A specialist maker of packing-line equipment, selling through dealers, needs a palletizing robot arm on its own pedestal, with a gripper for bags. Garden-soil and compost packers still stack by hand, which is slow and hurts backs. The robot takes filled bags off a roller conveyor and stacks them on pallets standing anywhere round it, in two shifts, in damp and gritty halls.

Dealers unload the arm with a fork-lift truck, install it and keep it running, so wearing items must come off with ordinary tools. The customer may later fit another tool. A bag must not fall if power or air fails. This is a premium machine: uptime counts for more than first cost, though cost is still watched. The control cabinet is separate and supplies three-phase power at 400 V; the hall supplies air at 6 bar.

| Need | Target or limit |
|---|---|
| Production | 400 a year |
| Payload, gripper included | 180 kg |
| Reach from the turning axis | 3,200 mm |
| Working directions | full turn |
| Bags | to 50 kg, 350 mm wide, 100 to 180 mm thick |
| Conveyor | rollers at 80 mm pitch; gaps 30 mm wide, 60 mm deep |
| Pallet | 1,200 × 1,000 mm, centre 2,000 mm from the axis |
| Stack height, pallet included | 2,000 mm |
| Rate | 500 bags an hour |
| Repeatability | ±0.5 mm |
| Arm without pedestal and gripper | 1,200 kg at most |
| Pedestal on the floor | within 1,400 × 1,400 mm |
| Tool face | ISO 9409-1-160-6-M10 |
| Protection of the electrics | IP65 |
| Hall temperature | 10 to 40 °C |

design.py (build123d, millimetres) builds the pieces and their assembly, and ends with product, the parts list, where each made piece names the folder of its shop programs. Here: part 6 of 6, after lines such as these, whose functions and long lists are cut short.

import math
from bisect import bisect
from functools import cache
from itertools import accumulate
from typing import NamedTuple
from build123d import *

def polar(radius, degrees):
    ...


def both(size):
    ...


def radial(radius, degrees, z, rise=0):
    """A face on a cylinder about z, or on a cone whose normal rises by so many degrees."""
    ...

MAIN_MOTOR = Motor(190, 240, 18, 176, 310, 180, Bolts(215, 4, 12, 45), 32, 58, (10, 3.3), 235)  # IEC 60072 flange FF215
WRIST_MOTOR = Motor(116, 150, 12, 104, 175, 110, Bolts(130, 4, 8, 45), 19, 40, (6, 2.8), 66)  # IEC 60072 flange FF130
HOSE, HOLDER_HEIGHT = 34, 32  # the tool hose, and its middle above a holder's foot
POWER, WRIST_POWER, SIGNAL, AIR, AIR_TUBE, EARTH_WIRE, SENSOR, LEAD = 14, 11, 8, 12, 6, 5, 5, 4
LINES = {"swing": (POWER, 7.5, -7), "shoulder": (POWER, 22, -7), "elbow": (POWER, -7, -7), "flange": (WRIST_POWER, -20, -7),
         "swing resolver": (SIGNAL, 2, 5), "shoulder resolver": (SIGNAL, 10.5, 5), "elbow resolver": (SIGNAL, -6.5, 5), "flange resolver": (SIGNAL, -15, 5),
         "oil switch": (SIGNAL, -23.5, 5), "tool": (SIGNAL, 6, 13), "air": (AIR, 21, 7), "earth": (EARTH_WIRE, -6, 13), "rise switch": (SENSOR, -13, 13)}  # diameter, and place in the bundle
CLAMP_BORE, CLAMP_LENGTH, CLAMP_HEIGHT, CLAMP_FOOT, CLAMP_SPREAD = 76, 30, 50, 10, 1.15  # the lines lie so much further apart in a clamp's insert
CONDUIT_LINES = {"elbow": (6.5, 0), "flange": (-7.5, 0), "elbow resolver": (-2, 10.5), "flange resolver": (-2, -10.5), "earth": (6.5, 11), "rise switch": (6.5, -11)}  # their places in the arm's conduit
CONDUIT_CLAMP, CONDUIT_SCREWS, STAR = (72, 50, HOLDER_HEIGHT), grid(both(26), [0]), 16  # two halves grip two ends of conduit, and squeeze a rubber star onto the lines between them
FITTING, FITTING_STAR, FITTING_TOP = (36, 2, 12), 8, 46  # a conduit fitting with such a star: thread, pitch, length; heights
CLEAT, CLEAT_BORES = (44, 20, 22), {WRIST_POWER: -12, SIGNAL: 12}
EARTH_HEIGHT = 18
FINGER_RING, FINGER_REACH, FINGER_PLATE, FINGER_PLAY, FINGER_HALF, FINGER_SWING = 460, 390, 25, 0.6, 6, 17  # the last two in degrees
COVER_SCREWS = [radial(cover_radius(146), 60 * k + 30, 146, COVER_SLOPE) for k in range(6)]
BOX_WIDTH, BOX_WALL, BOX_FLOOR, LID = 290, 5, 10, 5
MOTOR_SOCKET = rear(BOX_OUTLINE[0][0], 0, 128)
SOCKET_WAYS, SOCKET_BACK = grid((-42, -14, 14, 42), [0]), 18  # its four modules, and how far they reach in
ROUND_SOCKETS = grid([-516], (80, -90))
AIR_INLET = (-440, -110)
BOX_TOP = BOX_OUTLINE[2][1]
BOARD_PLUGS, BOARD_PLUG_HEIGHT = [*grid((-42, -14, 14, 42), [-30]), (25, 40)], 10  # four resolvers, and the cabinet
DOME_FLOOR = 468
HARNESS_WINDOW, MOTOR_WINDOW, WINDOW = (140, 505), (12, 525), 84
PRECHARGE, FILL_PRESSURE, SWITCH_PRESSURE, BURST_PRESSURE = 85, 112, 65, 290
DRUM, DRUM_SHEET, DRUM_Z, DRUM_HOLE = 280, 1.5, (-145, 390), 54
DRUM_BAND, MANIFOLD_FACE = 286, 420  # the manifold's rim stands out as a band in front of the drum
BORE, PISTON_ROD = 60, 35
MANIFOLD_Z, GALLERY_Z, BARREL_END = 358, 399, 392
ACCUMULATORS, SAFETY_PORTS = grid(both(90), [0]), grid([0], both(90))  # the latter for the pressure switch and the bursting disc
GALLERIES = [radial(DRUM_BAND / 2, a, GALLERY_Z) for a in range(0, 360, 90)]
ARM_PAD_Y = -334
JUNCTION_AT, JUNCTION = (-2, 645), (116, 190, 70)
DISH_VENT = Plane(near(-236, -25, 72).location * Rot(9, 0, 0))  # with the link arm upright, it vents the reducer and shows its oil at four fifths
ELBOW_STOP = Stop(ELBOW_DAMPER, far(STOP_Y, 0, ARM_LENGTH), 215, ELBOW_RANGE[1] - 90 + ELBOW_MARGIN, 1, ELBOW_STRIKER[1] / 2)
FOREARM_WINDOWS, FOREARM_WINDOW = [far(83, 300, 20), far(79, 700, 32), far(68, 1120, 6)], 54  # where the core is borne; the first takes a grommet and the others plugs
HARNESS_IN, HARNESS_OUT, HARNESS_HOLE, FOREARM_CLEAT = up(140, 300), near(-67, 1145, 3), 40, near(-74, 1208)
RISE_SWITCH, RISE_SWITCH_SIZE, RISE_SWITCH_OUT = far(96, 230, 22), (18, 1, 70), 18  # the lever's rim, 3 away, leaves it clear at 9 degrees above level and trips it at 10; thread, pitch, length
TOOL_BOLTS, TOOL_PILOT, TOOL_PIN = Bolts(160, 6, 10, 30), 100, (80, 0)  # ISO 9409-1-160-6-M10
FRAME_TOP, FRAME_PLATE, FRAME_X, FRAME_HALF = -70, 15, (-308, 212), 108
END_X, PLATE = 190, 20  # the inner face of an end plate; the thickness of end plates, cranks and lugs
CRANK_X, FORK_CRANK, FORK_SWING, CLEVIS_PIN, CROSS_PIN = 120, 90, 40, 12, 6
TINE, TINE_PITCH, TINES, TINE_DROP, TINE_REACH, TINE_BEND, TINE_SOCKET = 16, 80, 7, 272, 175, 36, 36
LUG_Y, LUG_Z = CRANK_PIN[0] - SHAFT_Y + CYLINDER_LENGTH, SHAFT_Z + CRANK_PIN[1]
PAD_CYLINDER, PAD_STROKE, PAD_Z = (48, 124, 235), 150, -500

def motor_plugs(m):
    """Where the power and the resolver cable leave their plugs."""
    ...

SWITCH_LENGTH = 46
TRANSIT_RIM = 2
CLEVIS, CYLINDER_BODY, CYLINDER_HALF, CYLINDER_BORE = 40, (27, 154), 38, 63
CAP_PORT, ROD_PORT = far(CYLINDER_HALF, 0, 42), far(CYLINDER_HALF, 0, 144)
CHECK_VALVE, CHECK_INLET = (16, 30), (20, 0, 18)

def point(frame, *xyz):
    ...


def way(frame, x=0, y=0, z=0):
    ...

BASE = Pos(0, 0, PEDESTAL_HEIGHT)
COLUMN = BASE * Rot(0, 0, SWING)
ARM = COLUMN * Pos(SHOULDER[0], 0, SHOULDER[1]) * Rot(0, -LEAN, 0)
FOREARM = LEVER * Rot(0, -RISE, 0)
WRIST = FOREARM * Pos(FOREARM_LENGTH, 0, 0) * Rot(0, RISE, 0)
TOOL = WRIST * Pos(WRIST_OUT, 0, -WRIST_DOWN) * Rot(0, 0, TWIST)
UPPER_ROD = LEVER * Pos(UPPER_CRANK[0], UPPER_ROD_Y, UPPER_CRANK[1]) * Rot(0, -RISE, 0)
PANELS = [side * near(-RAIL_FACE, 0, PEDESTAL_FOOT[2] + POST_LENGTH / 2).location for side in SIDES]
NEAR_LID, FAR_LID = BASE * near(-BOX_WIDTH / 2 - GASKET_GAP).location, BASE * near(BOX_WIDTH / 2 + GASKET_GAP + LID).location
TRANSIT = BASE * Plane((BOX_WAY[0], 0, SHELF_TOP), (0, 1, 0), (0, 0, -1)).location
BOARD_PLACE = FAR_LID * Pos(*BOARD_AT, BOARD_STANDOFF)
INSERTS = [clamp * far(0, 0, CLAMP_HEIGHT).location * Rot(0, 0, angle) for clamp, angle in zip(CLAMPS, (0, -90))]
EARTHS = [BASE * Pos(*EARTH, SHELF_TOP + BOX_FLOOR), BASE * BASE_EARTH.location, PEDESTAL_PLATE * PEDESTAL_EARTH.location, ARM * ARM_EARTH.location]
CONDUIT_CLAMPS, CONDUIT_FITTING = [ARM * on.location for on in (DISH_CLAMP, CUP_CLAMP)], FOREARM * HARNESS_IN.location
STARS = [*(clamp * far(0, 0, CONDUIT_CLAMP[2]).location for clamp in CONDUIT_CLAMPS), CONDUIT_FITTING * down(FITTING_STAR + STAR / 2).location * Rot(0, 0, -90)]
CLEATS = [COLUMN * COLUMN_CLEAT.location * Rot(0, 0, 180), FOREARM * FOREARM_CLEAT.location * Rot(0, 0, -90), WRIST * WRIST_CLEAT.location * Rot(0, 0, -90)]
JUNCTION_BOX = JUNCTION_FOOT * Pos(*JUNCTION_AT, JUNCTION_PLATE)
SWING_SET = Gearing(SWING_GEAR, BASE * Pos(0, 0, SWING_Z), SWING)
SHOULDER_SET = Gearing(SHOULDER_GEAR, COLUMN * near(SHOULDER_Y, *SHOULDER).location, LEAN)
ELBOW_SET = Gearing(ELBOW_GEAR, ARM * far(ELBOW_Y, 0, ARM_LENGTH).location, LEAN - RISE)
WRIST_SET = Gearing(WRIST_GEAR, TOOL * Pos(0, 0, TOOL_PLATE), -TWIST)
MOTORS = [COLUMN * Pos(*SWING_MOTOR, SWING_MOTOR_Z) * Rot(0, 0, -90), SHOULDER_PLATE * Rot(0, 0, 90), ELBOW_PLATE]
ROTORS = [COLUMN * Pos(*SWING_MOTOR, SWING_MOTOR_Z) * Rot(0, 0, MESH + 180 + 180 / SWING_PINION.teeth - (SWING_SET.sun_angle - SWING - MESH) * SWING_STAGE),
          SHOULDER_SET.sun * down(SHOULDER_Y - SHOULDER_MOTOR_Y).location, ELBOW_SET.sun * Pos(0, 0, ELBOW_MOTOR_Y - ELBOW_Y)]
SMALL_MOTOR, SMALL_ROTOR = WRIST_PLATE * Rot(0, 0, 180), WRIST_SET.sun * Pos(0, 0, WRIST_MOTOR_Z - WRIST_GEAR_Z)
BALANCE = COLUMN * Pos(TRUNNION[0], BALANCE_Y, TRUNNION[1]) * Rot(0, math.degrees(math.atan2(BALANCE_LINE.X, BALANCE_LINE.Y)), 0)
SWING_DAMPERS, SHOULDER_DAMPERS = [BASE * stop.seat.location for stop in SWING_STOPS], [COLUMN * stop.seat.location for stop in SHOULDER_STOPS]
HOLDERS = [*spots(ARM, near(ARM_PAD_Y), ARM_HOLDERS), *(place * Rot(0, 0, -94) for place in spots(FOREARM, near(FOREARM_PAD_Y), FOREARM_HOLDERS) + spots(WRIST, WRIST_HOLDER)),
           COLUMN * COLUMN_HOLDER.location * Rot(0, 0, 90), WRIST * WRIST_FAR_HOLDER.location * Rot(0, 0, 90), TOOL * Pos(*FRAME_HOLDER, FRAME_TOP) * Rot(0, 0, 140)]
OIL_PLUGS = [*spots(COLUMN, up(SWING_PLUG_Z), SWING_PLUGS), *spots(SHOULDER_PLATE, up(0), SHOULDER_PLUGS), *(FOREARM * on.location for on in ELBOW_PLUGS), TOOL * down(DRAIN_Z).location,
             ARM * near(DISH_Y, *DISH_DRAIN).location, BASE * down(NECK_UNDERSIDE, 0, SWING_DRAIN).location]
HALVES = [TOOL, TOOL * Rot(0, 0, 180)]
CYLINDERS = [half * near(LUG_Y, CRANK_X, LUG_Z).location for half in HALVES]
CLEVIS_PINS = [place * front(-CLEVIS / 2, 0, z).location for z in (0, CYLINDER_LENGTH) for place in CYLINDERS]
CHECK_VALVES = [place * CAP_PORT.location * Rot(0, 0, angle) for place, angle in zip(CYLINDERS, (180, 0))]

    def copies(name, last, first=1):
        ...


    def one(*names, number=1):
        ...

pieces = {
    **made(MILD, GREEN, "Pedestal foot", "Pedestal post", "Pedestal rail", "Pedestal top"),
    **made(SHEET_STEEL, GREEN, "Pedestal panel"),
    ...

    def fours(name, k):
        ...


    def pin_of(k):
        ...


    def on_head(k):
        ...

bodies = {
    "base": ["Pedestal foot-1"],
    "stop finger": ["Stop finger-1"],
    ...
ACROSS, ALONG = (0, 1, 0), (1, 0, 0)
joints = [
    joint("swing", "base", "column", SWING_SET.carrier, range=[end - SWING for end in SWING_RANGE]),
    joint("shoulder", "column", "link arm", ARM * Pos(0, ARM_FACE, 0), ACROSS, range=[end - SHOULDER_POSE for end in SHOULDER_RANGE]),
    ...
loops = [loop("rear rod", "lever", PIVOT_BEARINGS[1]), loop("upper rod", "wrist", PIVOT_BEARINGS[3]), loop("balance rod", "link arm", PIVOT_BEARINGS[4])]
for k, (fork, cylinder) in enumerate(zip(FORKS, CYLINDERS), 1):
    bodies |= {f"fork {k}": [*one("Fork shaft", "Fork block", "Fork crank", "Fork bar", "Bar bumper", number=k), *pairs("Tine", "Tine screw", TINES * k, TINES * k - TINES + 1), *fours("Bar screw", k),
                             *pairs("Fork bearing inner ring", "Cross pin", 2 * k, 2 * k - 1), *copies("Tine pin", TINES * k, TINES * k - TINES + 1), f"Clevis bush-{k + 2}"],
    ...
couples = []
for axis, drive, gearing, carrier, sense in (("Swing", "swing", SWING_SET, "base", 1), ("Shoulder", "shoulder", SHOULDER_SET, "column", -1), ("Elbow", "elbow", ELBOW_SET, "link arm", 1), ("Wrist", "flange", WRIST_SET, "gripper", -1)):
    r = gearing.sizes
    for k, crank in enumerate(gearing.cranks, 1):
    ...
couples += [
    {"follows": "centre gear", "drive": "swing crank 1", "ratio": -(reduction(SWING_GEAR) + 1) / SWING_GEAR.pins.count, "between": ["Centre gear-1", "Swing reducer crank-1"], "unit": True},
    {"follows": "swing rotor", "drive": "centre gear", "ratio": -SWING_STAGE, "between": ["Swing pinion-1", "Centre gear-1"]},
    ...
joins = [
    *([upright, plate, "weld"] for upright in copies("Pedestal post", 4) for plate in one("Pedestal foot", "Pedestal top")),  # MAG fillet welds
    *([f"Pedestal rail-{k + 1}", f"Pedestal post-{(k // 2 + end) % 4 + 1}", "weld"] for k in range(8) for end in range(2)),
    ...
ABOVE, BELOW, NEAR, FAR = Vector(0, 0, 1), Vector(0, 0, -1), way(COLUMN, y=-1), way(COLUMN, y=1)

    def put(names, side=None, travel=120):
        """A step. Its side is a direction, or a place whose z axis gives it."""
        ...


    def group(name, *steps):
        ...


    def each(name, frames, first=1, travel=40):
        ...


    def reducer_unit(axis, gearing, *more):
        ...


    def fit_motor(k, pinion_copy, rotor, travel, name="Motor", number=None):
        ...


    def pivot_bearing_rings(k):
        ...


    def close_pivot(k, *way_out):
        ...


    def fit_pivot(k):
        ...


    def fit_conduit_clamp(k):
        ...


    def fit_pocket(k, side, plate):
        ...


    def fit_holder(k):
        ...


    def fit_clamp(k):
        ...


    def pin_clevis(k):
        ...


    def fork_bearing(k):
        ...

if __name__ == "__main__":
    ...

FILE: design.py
    def build_fork(k):
        half, tines = HALVES[k - 1], (TINES * k, TINES * k - TINES + 1)
        return group(f"fork {k}", put(f"Fork shaft-{k}"), put(f"Fork block-{k}", way(half, x=-1)), put(f"Fork crank-{k}", way(half, x=1)), put(f"Clevis bush-{k + 2}", way(half, x=1), 30),
                     put(copies("Cross pin", 2 * k, 2 * k - 1), way(half, y=1), 60),
                     put(fork_bearing(2 * k - 1), way(half, x=-1), 20), put(fork_bearing(2 * k), way(half, x=1), 20), put(f"Fork bar-{k}", way(half, y=-1)), put(fours("Bar screw", k), way(half, y=-1)),
                     put(copies("Tine", *tines), BELOW), put(copies("Tine pin", *tines), way(half, y=-1), 50), put([*copies("Tine screw", *tines), f"Bar bumper-{k}"], ABOVE, 50))

    OUT, BACK = way(BALANCE, z=1), way(BALANCE, z=-1)
    order = [
        put("Pedestal foot-1"), put(copies("Pedestal post", 4), ABOVE), *(put(copies("Pedestal rail", 2 * k, 2 * k - 1), side) for k, side in enumerate(PANELS, 1)), put("Pedestal top-1", ABOVE),
        put([*copies("Base pin", 2), "Earth stud-3"], ABOVE),
        group("centre gear", put("Centre gear-1"), put(one("Centre bearing inner ring", "Centre bearing outer ring"), ABOVE, 30)),
        reducer_unit("Swing", SWING_SET, put("@centre gear", ABOVE)),
        group("column", put("Column-1"), put("Tube seal-1", BELOW, 150), put("@Swing reducer", BELOW, 150),
              put(copies("Swing case screw", 16), BELOW, 160), put("Stop peg-1", BELOW), put("Trunnion pin-2", NEAR, 60), put("Grease nipple-8", FAR), put("Grease way plug-1", FAR, 20),
              *each("Shoulder damper", SHOULDER_DAMPERS, travel=25)),
        group("board", put("Board lid-1"), put(copies("Standoff", 4), way(FAR_LID, z=-1), 20), put("Resolver board-1", FAR_LID), put(copies("Board screw", 4), FAR_LID)),
        group("cable tube", put("Cable tube-1"), put("Tube grommet-1", BELOW, 20), put("Tube grommet-2", ABOVE, 20)),
        group("base", put("Base-1"), *each("Swing damper", SWING_DAMPERS), put(one("Stop finger", "Notch post", "Swing drain O-ring"), ABOVE), put("@cable tube", ABOVE),
              put(["Oil plug-9", "Earth stud-2"], BELOW), *fit_clamp(1),
              put("Connector housing-1", Vector(-1, 0, 0)), put(copies("Housing screw", 4), BELOW), put("Cable transit-1", BELOW, 40),
              put("@column", ABOVE, 300), put(copies("Swing carrier screw", 12), BELOW, 260)),
        put("@base", ABOVE), *({"put": copies(name, 2 * k + 2, 2 * k + 1), "path": [ABOVE * 90, Vector(polar(400, 45 + 90 * k))]} for name in ("Anchor washer", "Anchor bolt") for k in range(4)),
        *(step for k, side in enumerate(PANELS, 1) for step in (put(f"Pedestal panel-{k}", side), put(fours("Panel screw", k), side))),
        *fit_clamp(2), put("Hand hole cover-1", FAR, 30), put(copies("Hand hole screw", 3), FAR, 30), put("Cable cleat-1", ABOVE, 30), put("Cleat screw-1", ABOVE, 40),
        put("Swing motor O-ring-1", ABOVE), *fit_motor(1, "Swing pinion-1", ROTORS[0], 100), put([*copies("Oil plug", 2), "Gauge cartridge-1"], ABOVE, 130),

        reducer_unit("Shoulder", SHOULDER_SET),
        group("link arm", put("Link arm-1"), put("@Shoulder reducer", FAR), put(copies("Shoulder case screw", 16), FAR), put(["Gauge cartridge-3", "Oil plug-8", "Earth stud-4"], NEAR, 140),
              put("Filler plug-3", ARM * DISH_VENT.location), put("Elbow damper-1", ARM * ELBOW_STOP.seat.location, 40)),
        group("shoulder flange", put("Shoulder motor flange-1"), put("Shoulder flange O-ring-1", NEAR, 15)),
        put("@link arm", NEAR, 60), put(copies("Shoulder carrier screw", 12), FAR, 150), put("@shoulder flange", FAR), put(copies("Shoulder flange screw", 8), FAR, 50), put("Input seal-1", FAR),
        put([*copies("Oil plug", 4, 3), "Gauge cartridge-2"], FAR, 130), *fit_motor(2, "Arm pinion-1", ROTORS[1], 280),

        reducer_unit("Elbow", ELBOW_SET),
        group("hub", put("Elbow hub-1"), put("Elbow case O-ring-2", NEAR, 20)),
        group("forearm", put("Forearm-1"), put([*copies("Bolt sleeve", 16), "Wrist bearing seat-1"], NEAR, 190), put("@hub", FAR), put("@Elbow reducer", NEAR), put(copies("Elbow case screw", 16), NEAR, 280),
              put("Rise switch-1", FAR), put("Notch post-2", NEAR), put(["Window grommet-1", *copies("Blanking plug", 2)], FAR, 20),
              *each("Oil plug", OIL_PLUGS[4:6], 5), put("Forearm grommet-1", NEAR, 40), put("Conduit fitting-1", CONDUIT_FITTING, 40), put("Conduit star-3", CONDUIT_FITTING, 50)),
        put("@forearm", FAR), put(copies("Elbow carrier screw", 12), NEAR, 200),
        group("lever", put("Lever-1"), put("Outer shim-1", FAR), *(put(one("Lever bearing inner ring", "Lever bearing outer ring", number=k), FAR) for k in (1, 2)), put("Lever ring-1", FAR), put(copies("Ring screw", 6), FAR)),
        group("elbow flange", put("Elbow motor flange-1"), put("Elbow flange O-ring-1", NEAR, 15)),
        put("Inner shim-1", FAR), put("@lever", FAR), put("@elbow flange", FAR), put(copies("Elbow flange screw", 6), FAR), put("Input seal-2", FAR), *fit_motor(3, "Arm pinion-2", ROTORS[2], 280),

        reducer_unit("Wrist", WRIST_SET),
        group("wrist", put("Wrist housing-1"), put("Wrist motor flange-1", BELOW, 150), put("Wrist input seal-1", ABOVE, 180), put("@Wrist reducer", BELOW), put(copies("Wrist case screw", 12), BELOW),
              *fit_motor(4, "Wrist pinion-1", SMALL_ROTOR, 240, "Wrist motor", 1), put("Tool flange-1", BELOW), put([*copies("Wrist carrier screw", 8), "Oil plug-7"], BELOW),
              put(["Gauge cartridge-4", *copies("Filler plug", 2)], ABOVE, 290)),
        put("@wrist", way(WRIST, x=1), 160), put("Wrist shaft-1", FAR, 250), put(on_head(6), FAR, 22), put("Wrist spacer-1", NEAR, 160), put("Wrist pivot seal-1", NEAR, 160),
        put(one("Wrist bearing inner ring", "Wrist bearing outer ring"), NEAR, 160), put("Wrist nut-1", NEAR), put("Wrist cap-1", NEAR), put(fours("Cap screw", 6), NEAR),
        put("Rear rod-1", way(COLUMN, x=-1)), *fit_pivot(1), *fit_pivot(2),
        group("upper rod", put("Upper rod-1"), put("Rod eye-1", way(UPPER_ROD, x=-1)), put("Rod eye-2", way(UPPER_ROD, x=1)), put(copies("Tang bolt", 4), NEAR), put(copies("Tang nut", 4), FAR)),
        put("@upper rod", FAR), *fit_pivot(3), *fit_pivot(4),

        group("piston", put("Piston-1"), put("Piston seal-1", OUT, 40), {"put": copies("Guide band", 2), "in_place": "wound"}, put("Piston rod-1", OUT)),
        group("barrel", put("Barrel-1"), put("Barrel O-ring-1", OUT, 15)),
        group("drum", put("Drum-1"), put("Drum end-1", BACK)),
        group("counterbalance", put("Manifold-1"), put("Rod seal-1", BACK), put("Rod guide-1", BACK), put("Guide circlip-1", BACK), put("Rod wiper-1", OUT, 20), *each("Gallery plug", [BALANCE * on.location for on in GALLERIES]),
              put("@piston", BACK, 140), put("@barrel", BACK, 400), put(copies("Accumulator", 2), BACK, 40), put("Yoke-1", BACK), put("Barrel nut-1", BACK),
              put(one("Pressure gauge", "Filling valve", "Pressure switch", "Bursting disc"), OUT, 30), put("Balance eye-1", OUT), put("Pivot seal-5", FAR, 70),
              put(pivot_bearing_rings(5), FAR, 60), put("Pivot spacer-5", NEAR, 30),
              *(put(one(*names, number=k), side, 60) for k, side in ((1, NEAR), (2, FAR)) for names in (("Trunnion bearing inner ring", "Trunnion bearing outer ring"), ("Trunnion seal",))),
              put("@drum", BACK, 520), *each("Drum screw", [BALANCE * radial(DRUM / 2, 45 + 90 * k, 0).location for k in range(4)])),
        put("@counterbalance", NEAR, 500) | {"turn": {"at": BALANCE.position, "axis": FAR, "angle": 14}},
        group("bracket", put("Trunnion bracket-1"), put("Trunnion pin-1", FAR), put("Grease nipple-7", NEAR, 20)),
        put("@bracket", NEAR), put(copies("Bracket screw", 4), ABOVE), put(copies("Bracket pin", 2), ABOVE), put(pin_of(5), NEAR, 200), *close_pivot(5, BELOW * 135, NEAR * 450),
        *fit_pocket(1, NEAR, "Near pocket plate-1"), *fit_pocket(2, FAR, "Far pocket plate-1"),

        build_fork(1), build_fork(2), *(group(f"lug {k}", put(f"Cylinder lug-{k}"), put(f"Clevis bush-{k}", CLEVIS_PINS[k - 1], 30)) for k in (1, 2)),
        group("forks", put("End plate-1"), put("@fork 1", way(TOOL, x=1), 30), put("@fork 2", way(TOOL, x=1), 30), put("End plate-2", way(TOOL, x=1), 150),
              *(step for k, half in enumerate(HALVES, 1) for step in (put(one("Fork cylinder", "Fork cylinder rod", number=k), ABOVE), *pin_clevis(k + 2), put(f"@lug {k}", ABOVE), *pin_clevis(k))),
              put(copies("Check valve", 2), ABOVE, 20)),
        group("adapter", put("Adapter-1"), put("Tool pin-1", ABOVE)),
        group("frame", put("Frame plate-1"), put("@adapter", ABOVE), put(copies("Frame screw", 4), BELOW, 60), put(copies("Frame pin", 2), BELOW, 60),
              put(one("Pad cylinder", "Pad cylinder rod"), BELOW), put(copies("Gripper screw", 14, 11), ABOVE), put("Valve island-1", ABOVE), put(copies("Valve screw", 2), ABOVE)),
        group("gripper", put("@forks"), put("@frame", ABOVE, 450), put(copies("Gripper screw", 10), ABOVE),
              put("Top pad-1", BELOW, 30), put(copies("Top pad screw", 4), BELOW, 30), put(copies("Side pad", 2), BELOW, 60), put(copies("Side pad screw", 8), BELOW, 30),
              *(step for k, half in enumerate(HALVES, 1) for step in (put(f"Hood-{k}", way(half, y=-1)), put(fours("Hood screw", k), way(half, y=-1))))),
        put("@gripper", BELOW), *({"put": [f"Adapter screw-{k}"], "path": [BELOW * 33, way(TOOL, x, -y) * 400]} for k, (x, y) in enumerate(TOOL_BOLTS.at, 1)),

        put("Junction plate-1", NEAR), put(copies("Junction plate screw", 4), NEAR), put("Junction box-1", NEAR), put(copies("Junction box screw", 4), NEAR), *(step for k in range(len(HOLDERS)) for step in fit_holder(k + 1)),
        put("Junction lid-1", NEAR), put(copies("Junction lid screw", 4), NEAR), *fit_conduit_clamp(1), *fit_conduit_clamp(2), *each("Cable cleat", CLEATS[1:], 2), *each("Cleat screw", CLEATS[1:], 2),
        put("Base cover-1", Vector(0, 1, 0), 450), put("Base cover-2", Vector(0, -1, 0), 450), *each("Cover screw", [BASE * on.location for on in COVER_SCREWS]),
        put("Motor socket-1", Vector(-1, 0, 0)), put(copies("Socket screw", 4), Vector(-1, 0, 0)), put(one("Round socket", "Tool socket", "Air coupling", "Earth stud"), ABOVE, 20),
        *(put(names, Vector(0, 1, 0)) for names in ("Lid gasket-2", "@board", copies("Lid screw", 16, 9))), *(put(names, NEAR_LID) for names in ("Lid gasket-1", "Connector lid-1", copies("Lid screw", 8))),
    ]

    # ------------------------------------------------------------ cables
    def run(body, frame, *stations):
        """Stations of a cable on one body: each a place and the cable's heading there."""
        return [[body, point(frame, *at), way(frame, *heading)] for at, heading in stations]

    def lane(route, across, u, v):
        """The same route, shifted to a cable's place in the bundle."""
        shifted = []
        for body, at, heading in route:
            across = (across - heading * across.dot(heading)).normalized()
            shifted.append([body, at + across * u + heading.cross(across) * v, heading])
        return shifted

    def plug(body, frame, m, k):
        return run(body, frame * motor_plugs(m)[k].location, ((0, 0, 0), DOWNWARD))

    def cable(d, *routes, finish="black rubber"):
        return {"d": d, "finish": finish, "through": [station for route in routes for station in route]}

    UPWARD, DOWNWARD, BACKWARD = (0, 0, 1), (0, 0, -1), (-1, 0, 0)
    ARM_HOSE_Y = ARM_PAD_Y - HOLDER_HEIGHT

    def gripped(line, body, frame, heights):
        return run(body, frame, *(((*(CLAMP_SPREAD * size for size in LINES[line][1:]), z), UPWARD) for z in heights))

    def under_box(line):
        return gripped(line, "base", TRANSIT, (-BOX_FLOOR, TRANSIT_RIM)) + lane(run("base", BASE, ((-512, 0, 29), (1, 0, -1)), ((-481, 0, 16), ALONG), ((-420, 0, 17), ALONG)), Vector(ACROSS), *LINES[line][1:])

    def clamped(line, body, k):
        return gripped(line, body, INSERTS[k], both(CLAMP_LENGTH / 2))

    def trunk(line):
        """From the clamp under the base up the swing axis to the clamp in the column, and over to the windows. The 900 between the clamps twist 205 degrees a metre at most."""
        at = LINES[line][1:]
        return [*clamped(line, "base", 0), *lane(run("base", BASE, ((0, 0, 200), UPWARD)), Vector(ACROSS), *at), *lane(run("column", COLUMN, ((0, 0, DOME_FLOOR), UPWARD)), FAR, *at), *clamped(line, "column", 1),
                *lane(run("column", COLUMN, *(((x + 8, -18, 795 + z), (z, 0, -x)) for x, z in (polar(58, angle) for angle in (135, 90, 45, 0))), ((46, -20, 620), DOWNWARD)), FAR, *at)]

    def from_socket(k, line):
        return run("base", BASE * MOTOR_SOCKET.location, ((*SOCKET_WAYS[k], -SOCKET_BACK), DOWNWARD)) + under_box(line) + trunk(line)

    def from_board(k, axis):
        return run("base", BOARD_PLACE, ((*BOARD_PLUGS[k], BOARD_PLUG_HEIGHT), UPWARD)) + under_box(f"{axis} resolver") + trunk(f"{axis} resolver")

    def from_roof(at, line):
        return run("base", BASE, ((*at, BOX_TOP - 9), DOWNWARD)) + under_box(line) + trunk(line)

    def on_stud(k, body, heading):
        """A ring terminal between the stud's nuts."""
        return [[body, point(EARTHS[k], 0, 0, 6.5), Vector(heading).normalized()]]

    def earth_wire(*routes):
        return cable(EARTH_WIRE, *routes, finish="#9ac02a plastic")

    def far_window(x, z):
        return run("column", COLUMN, ((MOTOR_WINDOW[0] + x, 85, MOTOR_WINDOW[1] + z), ACROSS))

    def held(k, body):
        return run(body, HOLDERS[k], ((0, 0, HOLDER_HEIGHT), ACROSS))

    def cleated(k, body, d):
        return run(body, CLEATS[k], *(((CLEAT_BORES[d], y, CLEAT[2] / 2), ACROSS) for y in both(CLEAT[1] / 2)))

    def harness_lengths(u=0, v=0, inside=()):
        """The harness leaves the column, rises inside the link arm and loops from the elbow's cup into the forearm. Conduit and lines are clamped on the shoulder axis,
        on the elbow axis and where they enter the forearm, so the ends of each of the three lengths keep their distance in every pose."""
        def at_star(k, *heights):
            return run("forearm" if k == 2 else "link arm", STARS[k], *(((u, v, z), UPWARD) for z in heights))

        def free(k, *route):
            return lane(run(*route), way(STARS[k], x=1), u, v)

        return [free(0, "column", COLUMN, ((HARNESS_WINDOW[0], -70, HARNESS_WINDOW[1] + 8), (0.5, -1, -0.15)), ((176, -150, 518), (0.5, -1, 0.35))) + at_star(0, -60, -STAR / 2),
                at_star(0, STAR / 2, CONDUIT_CLAMP[1] / 2) + free(0, "link arm", ARM, ((20, -262, 300), UPWARD), ((-10, -250, 750), (-0.15, 0.05, 1)), ((-58, -236, 1020), UPWARD)) + at_star(1, -100, -STAR / 2),
                at_star(1, STAR / 2, 90) + free(1, "forearm", FOREARM, ((195, -180, 345), (0.6, 1, 0.15))) + at_star(2, FITTING_STAR + STAR / 2 - FITTING_TOP, -STAR / 2, *inside)]

    def harness(line):
        return [station for length in harness_lengths(*CONDUIT_LINES[line], [STAR / 2 + FITTING_STAR + 18]) for station in length]

    def to_elbow(u, k):
        return lane(run("forearm", FOREARM, (tuple(FOREARM_WINDOWS[0].offset(-4).origin), (0, 1, -0.7)), ((190, 260, -190), (-1, 1, -0.5)), ((45, 420, -205), (-1, 0.8, 0.7))), way(FOREARM, x=1), u, 0) + plug(
            "forearm", MOTORS[2], MAIN_MOTOR, k)

    def to_wrist(d, k):
        inside = run("forearm", FOREARM, ((385, 0, 48), ALONG), ((760, 0, 30), ALONG), ((1065, 0, 9), ALONG), (tuple(HARNESS_OUT.offset(-7).origin), (0.6, -1, 0)))
        bow = run("wrist", WRIST, ((20, -102, 24 - CLEAT_BORES[d]), (1, -0.15, 0)))
        return lane(inside, FAR, 0, -CLEAT_BORES[d] / 2) + cleated(1, "forearm", d) + bow + cleated(2, "wrist", d) + run("wrist", WRIST, ((235, -134, 14 - CLEAT_BORES[d] / 2), (1, -0.05, 0))) + plug(
            "wrist", SMALL_MOTOR, WRIST_MOTOR, k)

    # The tool hose goes round the column's front, up the outside of the link arm through the junction box, along the forearm and round the wrist
    LOWER_HOSE = [*far_window(14, -12), *run("column", COLUMN, ((190, 240, 490), (1, 0, -0.1)), ((385, 110, 430), (0.4, -1, -0.25))), *held(5, "column"), *run("column", COLUMN, ((345, -290, 460), (-0.2, -0.7, 0.7))),
                  *held(0, "link arm"), *run("link arm", ARM, ((JUNCTION_AT[0], ARM_HOSE_Y, JUNCTION_AT[1] - 88), UPWARD))]
    UPPER_HOSE = [*run("link arm", ARM, ((JUNCTION_AT[0], ARM_HOSE_Y, JUNCTION_AT[1] + 88), UPWARD)), *held(1, "link arm"), *run("link arm", ARM, ((70, -395, 1335), (1, 0.05, 0.55))),
                  *held(2, "forearm"), *held(3, "forearm"), *held(4, "wrist"), *run("wrist", WRIST, ((478, 45, -64), ACROSS), ((439, 158, -60), (-1, 1.05, 0))), *held(6, "wrist")]
    GRIPPER_HOSE = run("gripper", HOLDERS[7], *(((0, y, HOLDER_HEIGHT), ACROSS) for y in (-30, 60)))
    COIL_RADIUS, COIL_PITCH, COIL_TURNS = 44, 21, 6.5
    JUNCTION_TERMINALS = [(24, y, 22) for y in both(20)]

    def coiled(shift, v):
        """Behind the wrist 1800 of air line and cable are coiled. They draw out round the adapter as the flange turns, which takes 1100 at the end of its range"""
        turns = [((275 - shift - COIL_PITCH * angle / 360, 216 - y, z - 5), (-COIL_PITCH / math.tau, z, y)) for angle in range(0, round(360 * COIL_TURNS) + 1, 45) for y, z in [polar(COIL_RADIUS, angle)]]
        return run("wrist", WRIST, *turns) + run("gripper", HOLDERS[7], *(((0, y, HOLDER_HEIGHT + v), ACROSS) for y in (-30, 96)))

    def air_line(*routes):
        return cable(AIR_TUBE, *routes, finish="black plastic")

    def air_tube(y, *stations):
        return air_line(run("gripper", TOOL, ((-252, y, FRAME_TOP), DOWNWARD), ((-252, y, -118), DOWNWARD), ((-END_X - PLATE, y, -159), ALONG)), *stations)

    def switch_lead(y, *stations):
        return cable(LEAD, run("gripper", TOOL, ((-238, y, FRAME_TOP), DOWNWARD), ((-238, y, -118), DOWNWARD), ((-END_X - PLATE, y, -146), ALONG), *stations))

    def in_gripper(*stations):
        return run("gripper", TOOL, *stations)

    def on_check_valve(k, at, heading):
        return run(f"fork cylinder {k + 1}", CHECK_VALVES[k], (at, heading))

    def on_rod_port(k, heading):
        return run(f"fork cylinder {k + 1}", CYLINDERS[k] * ROD_PORT.location, ((0, 0, 0), heading))

    # The cabinet is left out: it takes 3 x 400 V, 7 kVA, and holds the four servo drives, the brake relay, the 24 V supplies and the safety board.
    # Rails: motor phases, 400 V from the drives (345 V of back-EMF at top speed), 50 A peak on swing, shoulder and elbow and 12 A on the flange, and brakes, 24 V 4 A, all through the motor socket,
    #   which has the earth contact; resolver board and rise switch, 24 V 1 A, through the round socket; valves and switches, 24 V 2 A, through the tool socket; air, 6 bar, through the coupling.
    # Each motor has a power cable (4 x 4 mm2, on the flange 4 x 1.5 mm2, and a pair for its brake) from the motor socket, and a screened resolver cable (three pairs and the thermistor's) from its input
    #   on the board. All lines up the swing axis are torsion cables for 360 degrees a metre.
    # Wires of 6 mm2 tie the earth contact to studs on the connector housing, the base, the pedestal and the link arm; column, forearm and wrist are earthed by the fourth cores of their motors' cables.
    # The board has its own fuse, and sends the four angles and temperatures to the drives by RS-422. Outputs of the cabinet switch the three valves, and its inputs read the switches.
    # The tool socket's 19 poles: six coils, six end switches, the air switch, the counterbalance's oil switch, 24 V and 0 V twice, and earth. Either pressure switch stops the robot.
    # A check valve on each fork cylinder shuts in the air that holds the fork closed, until pressure in the opening line lifts it; so the bag stays up if the air fails or a tube bursts.
    # The throttles in the valves' exhausts are set to the cylinders' speeds.
    # The round socket's 12 poles: six for the board, and supply and two outputs of the rise switch.
    # That switch and the stop buttons on cabinet, pendant and fence open two channels of the safety board: the drives stop, both contactors drop, and the brakes close.
    cables = [
        cable(POWER, from_socket(2, "swing"), far_window(-16, -12), run("column", COLUMN, ((50, 205, 615), (0.2, 0.2, 1))), plug("column", MOTORS[0], MAIN_MOTOR, 0)),
        cable(SIGNAL, from_board(0, "swing"), far_window(-22, 2), run("column", COLUMN, ((35, 160, 625), (0.2, 0.1, 1))), plug("column", MOTORS[0], MAIN_MOTOR, 1)),
        cable(POWER, from_socket(3, "shoulder"), far_window(8, 18), run("column", COLUMN, ((120, 225, 670), (0.4, 0.5, 1))), plug("column", MOTORS[1], MAIN_MOTOR, 0)),
        cable(SIGNAL, from_board(1, "shoulder"), far_window(21, 13), run("column", COLUMN, ((135, 225, 645), (0.5, 0.6, 1))), plug("column", MOTORS[1], MAIN_MOTOR, 1)),
        cable(POWER, from_socket(1, "elbow"), harness("elbow"), to_elbow(-5, 0)),
        cable(SIGNAL, from_board(2, "elbow"), harness("elbow resolver"), to_elbow(7, 1)),
        cable(WRIST_POWER, from_socket(0, "flange"), harness("flange"), to_wrist(WRIST_POWER, 1)),
        cable(SIGNAL, from_board(3, "flange"), harness("flange resolver"), to_wrist(SIGNAL, 0)),
        cable(SIGNAL, run("base", BASE, ((*ROUND_SOCKETS[0], BOX_TOP - 9), DOWNWARD)), run("base", BOARD_PLACE, ((*BOARD_PLUGS[4], BOARD_PLUG_HEIGHT), DOWNWARD))),
        cable(SENSOR, from_roof(ROUND_SOCKETS[0], "rise switch"), harness("rise switch"), run("forearm", FOREARM, ((262, -6, 60), (-0.5, 0, -1))),
              run("forearm", FOREARM * RISE_SWITCH.location, ((0, 0, RISE_SWITCH_OUT - RISE_SWITCH_SIZE[2]), UPWARD))),
        cable(SIGNAL, from_roof(ROUND_SOCKETS[1], "oil switch"), run("column", COLUMN, ((HARNESS_WINDOW[0] - 18, -65, HARNESS_WINDOW[1] - 16), (0.25, -1, -0.15))), cleated(0, "column", SIGNAL),
              run("column", COLUMN, ((50, -450, 580), UPWARD)), run("balance cylinder", BALANCE * Pos(*SAFETY_PORTS[0], MANIFOLD_FACE), ((0, -11, SWITCH_LENGTH - 8), ACROSS))),
        cable(SIGNAL, from_roof(ROUND_SOCKETS[1], "tool"), lane(LOWER_HOSE, ABOVE, 0, 7), run("link arm", JUNCTION_BOX, (JUNCTION_TERMINALS[0], (1, 1, 0)))),
        cable(SIGNAL, run("link arm", JUNCTION_BOX, (JUNCTION_TERMINALS[1], (-1, 1, 0))), lane(LOWER_HOSE + UPPER_HOSE, ABOVE, 0, 7)[len(LOWER_HOSE):], coiled(COIL_PITCH / 2, 7)),
        cable(AIR, from_roof(AIR_INLET, "air"), lane(LOWER_HOSE + UPPER_HOSE, ABOVE, 0, -5), coiled(0, -5), finish="black plastic"),
        *(cable(HOSE, length) for length in harness_lengths()), cable(HOSE, LOWER_HOSE), cable(HOSE, UPPER_HOSE), cable(HOSE, GRIPPER_HOSE),  # corrugated conduits over them
        air_tube(18, in_gripper(((-100, 22, -159), (1, 0.2, 0)), ((0, 72, -159), ALONG)), on_check_valve(0, CHECK_INLET, BACKWARD)),

        air_tube(-18, in_gripper(((-115, -8, -159), ALONG), ((-62, -40, -159), (1, -1.6, 0)), ((0, -74, -156), (1, -0.1, 0.1))), on_rod_port(0, DOWNWARD)),
        air_tube(-30, on_check_valve(1, CHECK_INLET, BACKWARD)), air_tube(30, in_gripper(((-160, 50, -140), (1, 0.6, 0.3))), on_rod_port(1, DOWNWARD)),
        *(air_line(on_rod_port(k, UPWARD), run(f"fork cylinder {k + 1}", CYLINDERS[k], ((0, 108, 88), DOWNWARD)), on_check_valve(k, (0, 0, CHECK_VALVE[1]), DOWNWARD)) for k in range(2)),  # the pilot lines
        air_tube(-6, in_gripper(((-115, -1, -159), ALONG), ((-PAD_CYLINDER[0] / 2, 0, -130), ALONG))),
        air_tube(6, in_gripper(((-95, 7, -159), ALONG), ((-55, 2, -240), DOWNWARD), ((-PAD_CYLINDER[0] / 2, 0, -295), ALONG))),
        switch_lead(24, ((-100, 28, -146), (1, 0.2, 0)), ((0, 72, -146), ALONG), ((CRANK_X - 30, -10, LUG_Z + CYLINDER_HALF), (0.3, -1, -0.6))), switch_lead(12, ((-CRANK_X, 13, LUG_Z + CYLINDER_HALF), (1, 0, -0.4))),
        switch_lead(-12, ((-115, -8, -146), ALONG), ((-PAD_CYLINDER[0] / 2, -20, -148), ALONG)),
        earth_wire(run("base", BASE * MOTOR_SOCKET.location, ((SOCKET_WAYS[0][0], 11, -SOCKET_BACK), DOWNWARD)), run("base", EARTHS[0], ((0, 0, EARTH_HEIGHT), DOWNWARD))),
        earth_wire(on_stud(0, "base", (1, 0.6, 1)), under_box("earth"), on_stud(1, "base", (0.5, 1, 0.4))),
        earth_wire(on_stud(1, "base", (0.3, 1, -0.6)), on_stud(2, "base", (0, -1, -0.6))),
        earth_wire(on_stud(1, "base", (-1, -0.6, -0.6)), run("base", BASE, ((-345, 20, 88), (0.5, -1, -0.2))), trunk("earth"), harness("earth")[:8], run("link arm", ARM, ((-34, -232, 1140), (0.25, 0.2, 1))),
                   on_stud(3, "link arm", way(ARM, 0.3, 0.6, 1))),
    ]

    def drive(name, k, rated, peak, speed, motor="Motor"):
        return {"joint": name, "by": one(f"{motor} stator", f"{motor} rotor", number=k), "rated": rated, "peak": peak, "speed": speed, "brake": True}

    product = {
        "name": "Four-axis palletizing robot with bag fork",
        "yearly": 400,
        "pieces": pieces,
        "bodies": bodies,
        "joins": joins,
        # Each pair is screwed together, then its two dowel holes are reamed through both pieces and pinned; it stays a pair
        "tolerances": {"together": [["Column", "Trunnion bracket"], ["Adapter", "Frame plate"]]},
        "joints": joints,
        "loops": loops,
        "couples": couples,
        "followers": [{"joint": "stop finger", "between": ["Stop finger-1", "Stop peg-1"], "pushed": True}],
        # The swing meets its dampers at 186.5 degrees, and from full speed runs 15 further. After a run-in, damper and finger are renewed
        "stops": [{"joint": "stop finger", "at": at, "between": ["Stop finger-1", f"Swing damper-{k}"]} for k, at in ((1, FINGER_SWING), (2, -FINGER_SWING))],
        # Motor torque times ratio at 80 % efficiency, or the reducer's rating if that is less; the cylinders at 6 bar.
        # The shoulder's figures are those of its drive alone. The counterbalance adds up to 6500 N m, which leaves the drive 2900 N m at full reach and load
        "drives": [drive("swing", 1, 4400, 12000, 105), drive("shoulder", 2, 4300, 11000, 95), drive("elbow", 3, 3700, 9300, 95), drive("flange", 1, 350, 1050, 300, "Wrist motor"),
                   *({"joint": f"fork stroke {k}", "by": one("Fork cylinder", "Fork cylinder rod", number=k), "rated": 1750, "peak": 1870, "speed": 200} for k in (1, 2)),
                   {"joint": "top pad", "by": one("Pad cylinder", "Pad cylinder rod"), "rated": 360, "peak": 480, "speed": 400}],
        "tools": [{"on": "Tool flange-1", "at": TOOL.position, "payload_kg": 140}],  # the rated 180 kg less the gripper, rounded up
        "cables": cables,
        "order": order,
        "show": [{"move": {"shoulder": 28, "elbow": 8, "fork stroke 1": 60, "fork stroke 2": 60, "top pad": PAD_STROKE}, "seconds": 1.2},
                 {"move": {"fork stroke 1": 0, "fork stroke 2": 0, "top pad": 70}, "seconds": 0.5},
                 {"move": {"shoulder": 0, "elbow": 5}, "seconds": 0.9},
                 {"move": {"swing": -90, "shoulder": 45, "elbow": 15, "flange": 90}, "seconds": 1.6},
                 {"move": {"fork stroke 1": 60, "fork stroke 2": 60, "top pad": 0}, "seconds": 0.5},
                 {"move": {"swing": 0, "shoulder": 0, "elbow": 0, "flange": 0, "fork stroke 1": 0, "fork stroke 2": 0}, "seconds": 1.6}],
        "carries": [{"on": copies("Tine", 2 * TINES), "newtons": 500}],  # a bag of 50 kg
        "stands": False,
        "mounted": ["Pedestal foot-1"],
        "spec": {"grams": 1730000, "volts": 400,  # the robot's 1200 kg, and by estimate 485 kg of pedestal and 45 kg of gripper
                 "loads": [{"in": "Barrel-1", "bar": BURST_PRESSURE}, {"on": "Tool flange-1", "newtons": 1800, "way": BELOW, "at": TOOL.position}],
                 "flows": [{"of": "oil", "bar": 252, "in": point(BALANCE, *at, GALLERY_Z), "out": point(BALANCE, (BORE + PISTON_ROD) / 4, 0, MANIFOLD_Z), "bore": 6} for at in (*ACCUMULATORS, SAFETY_PORTS[1])]},
    }
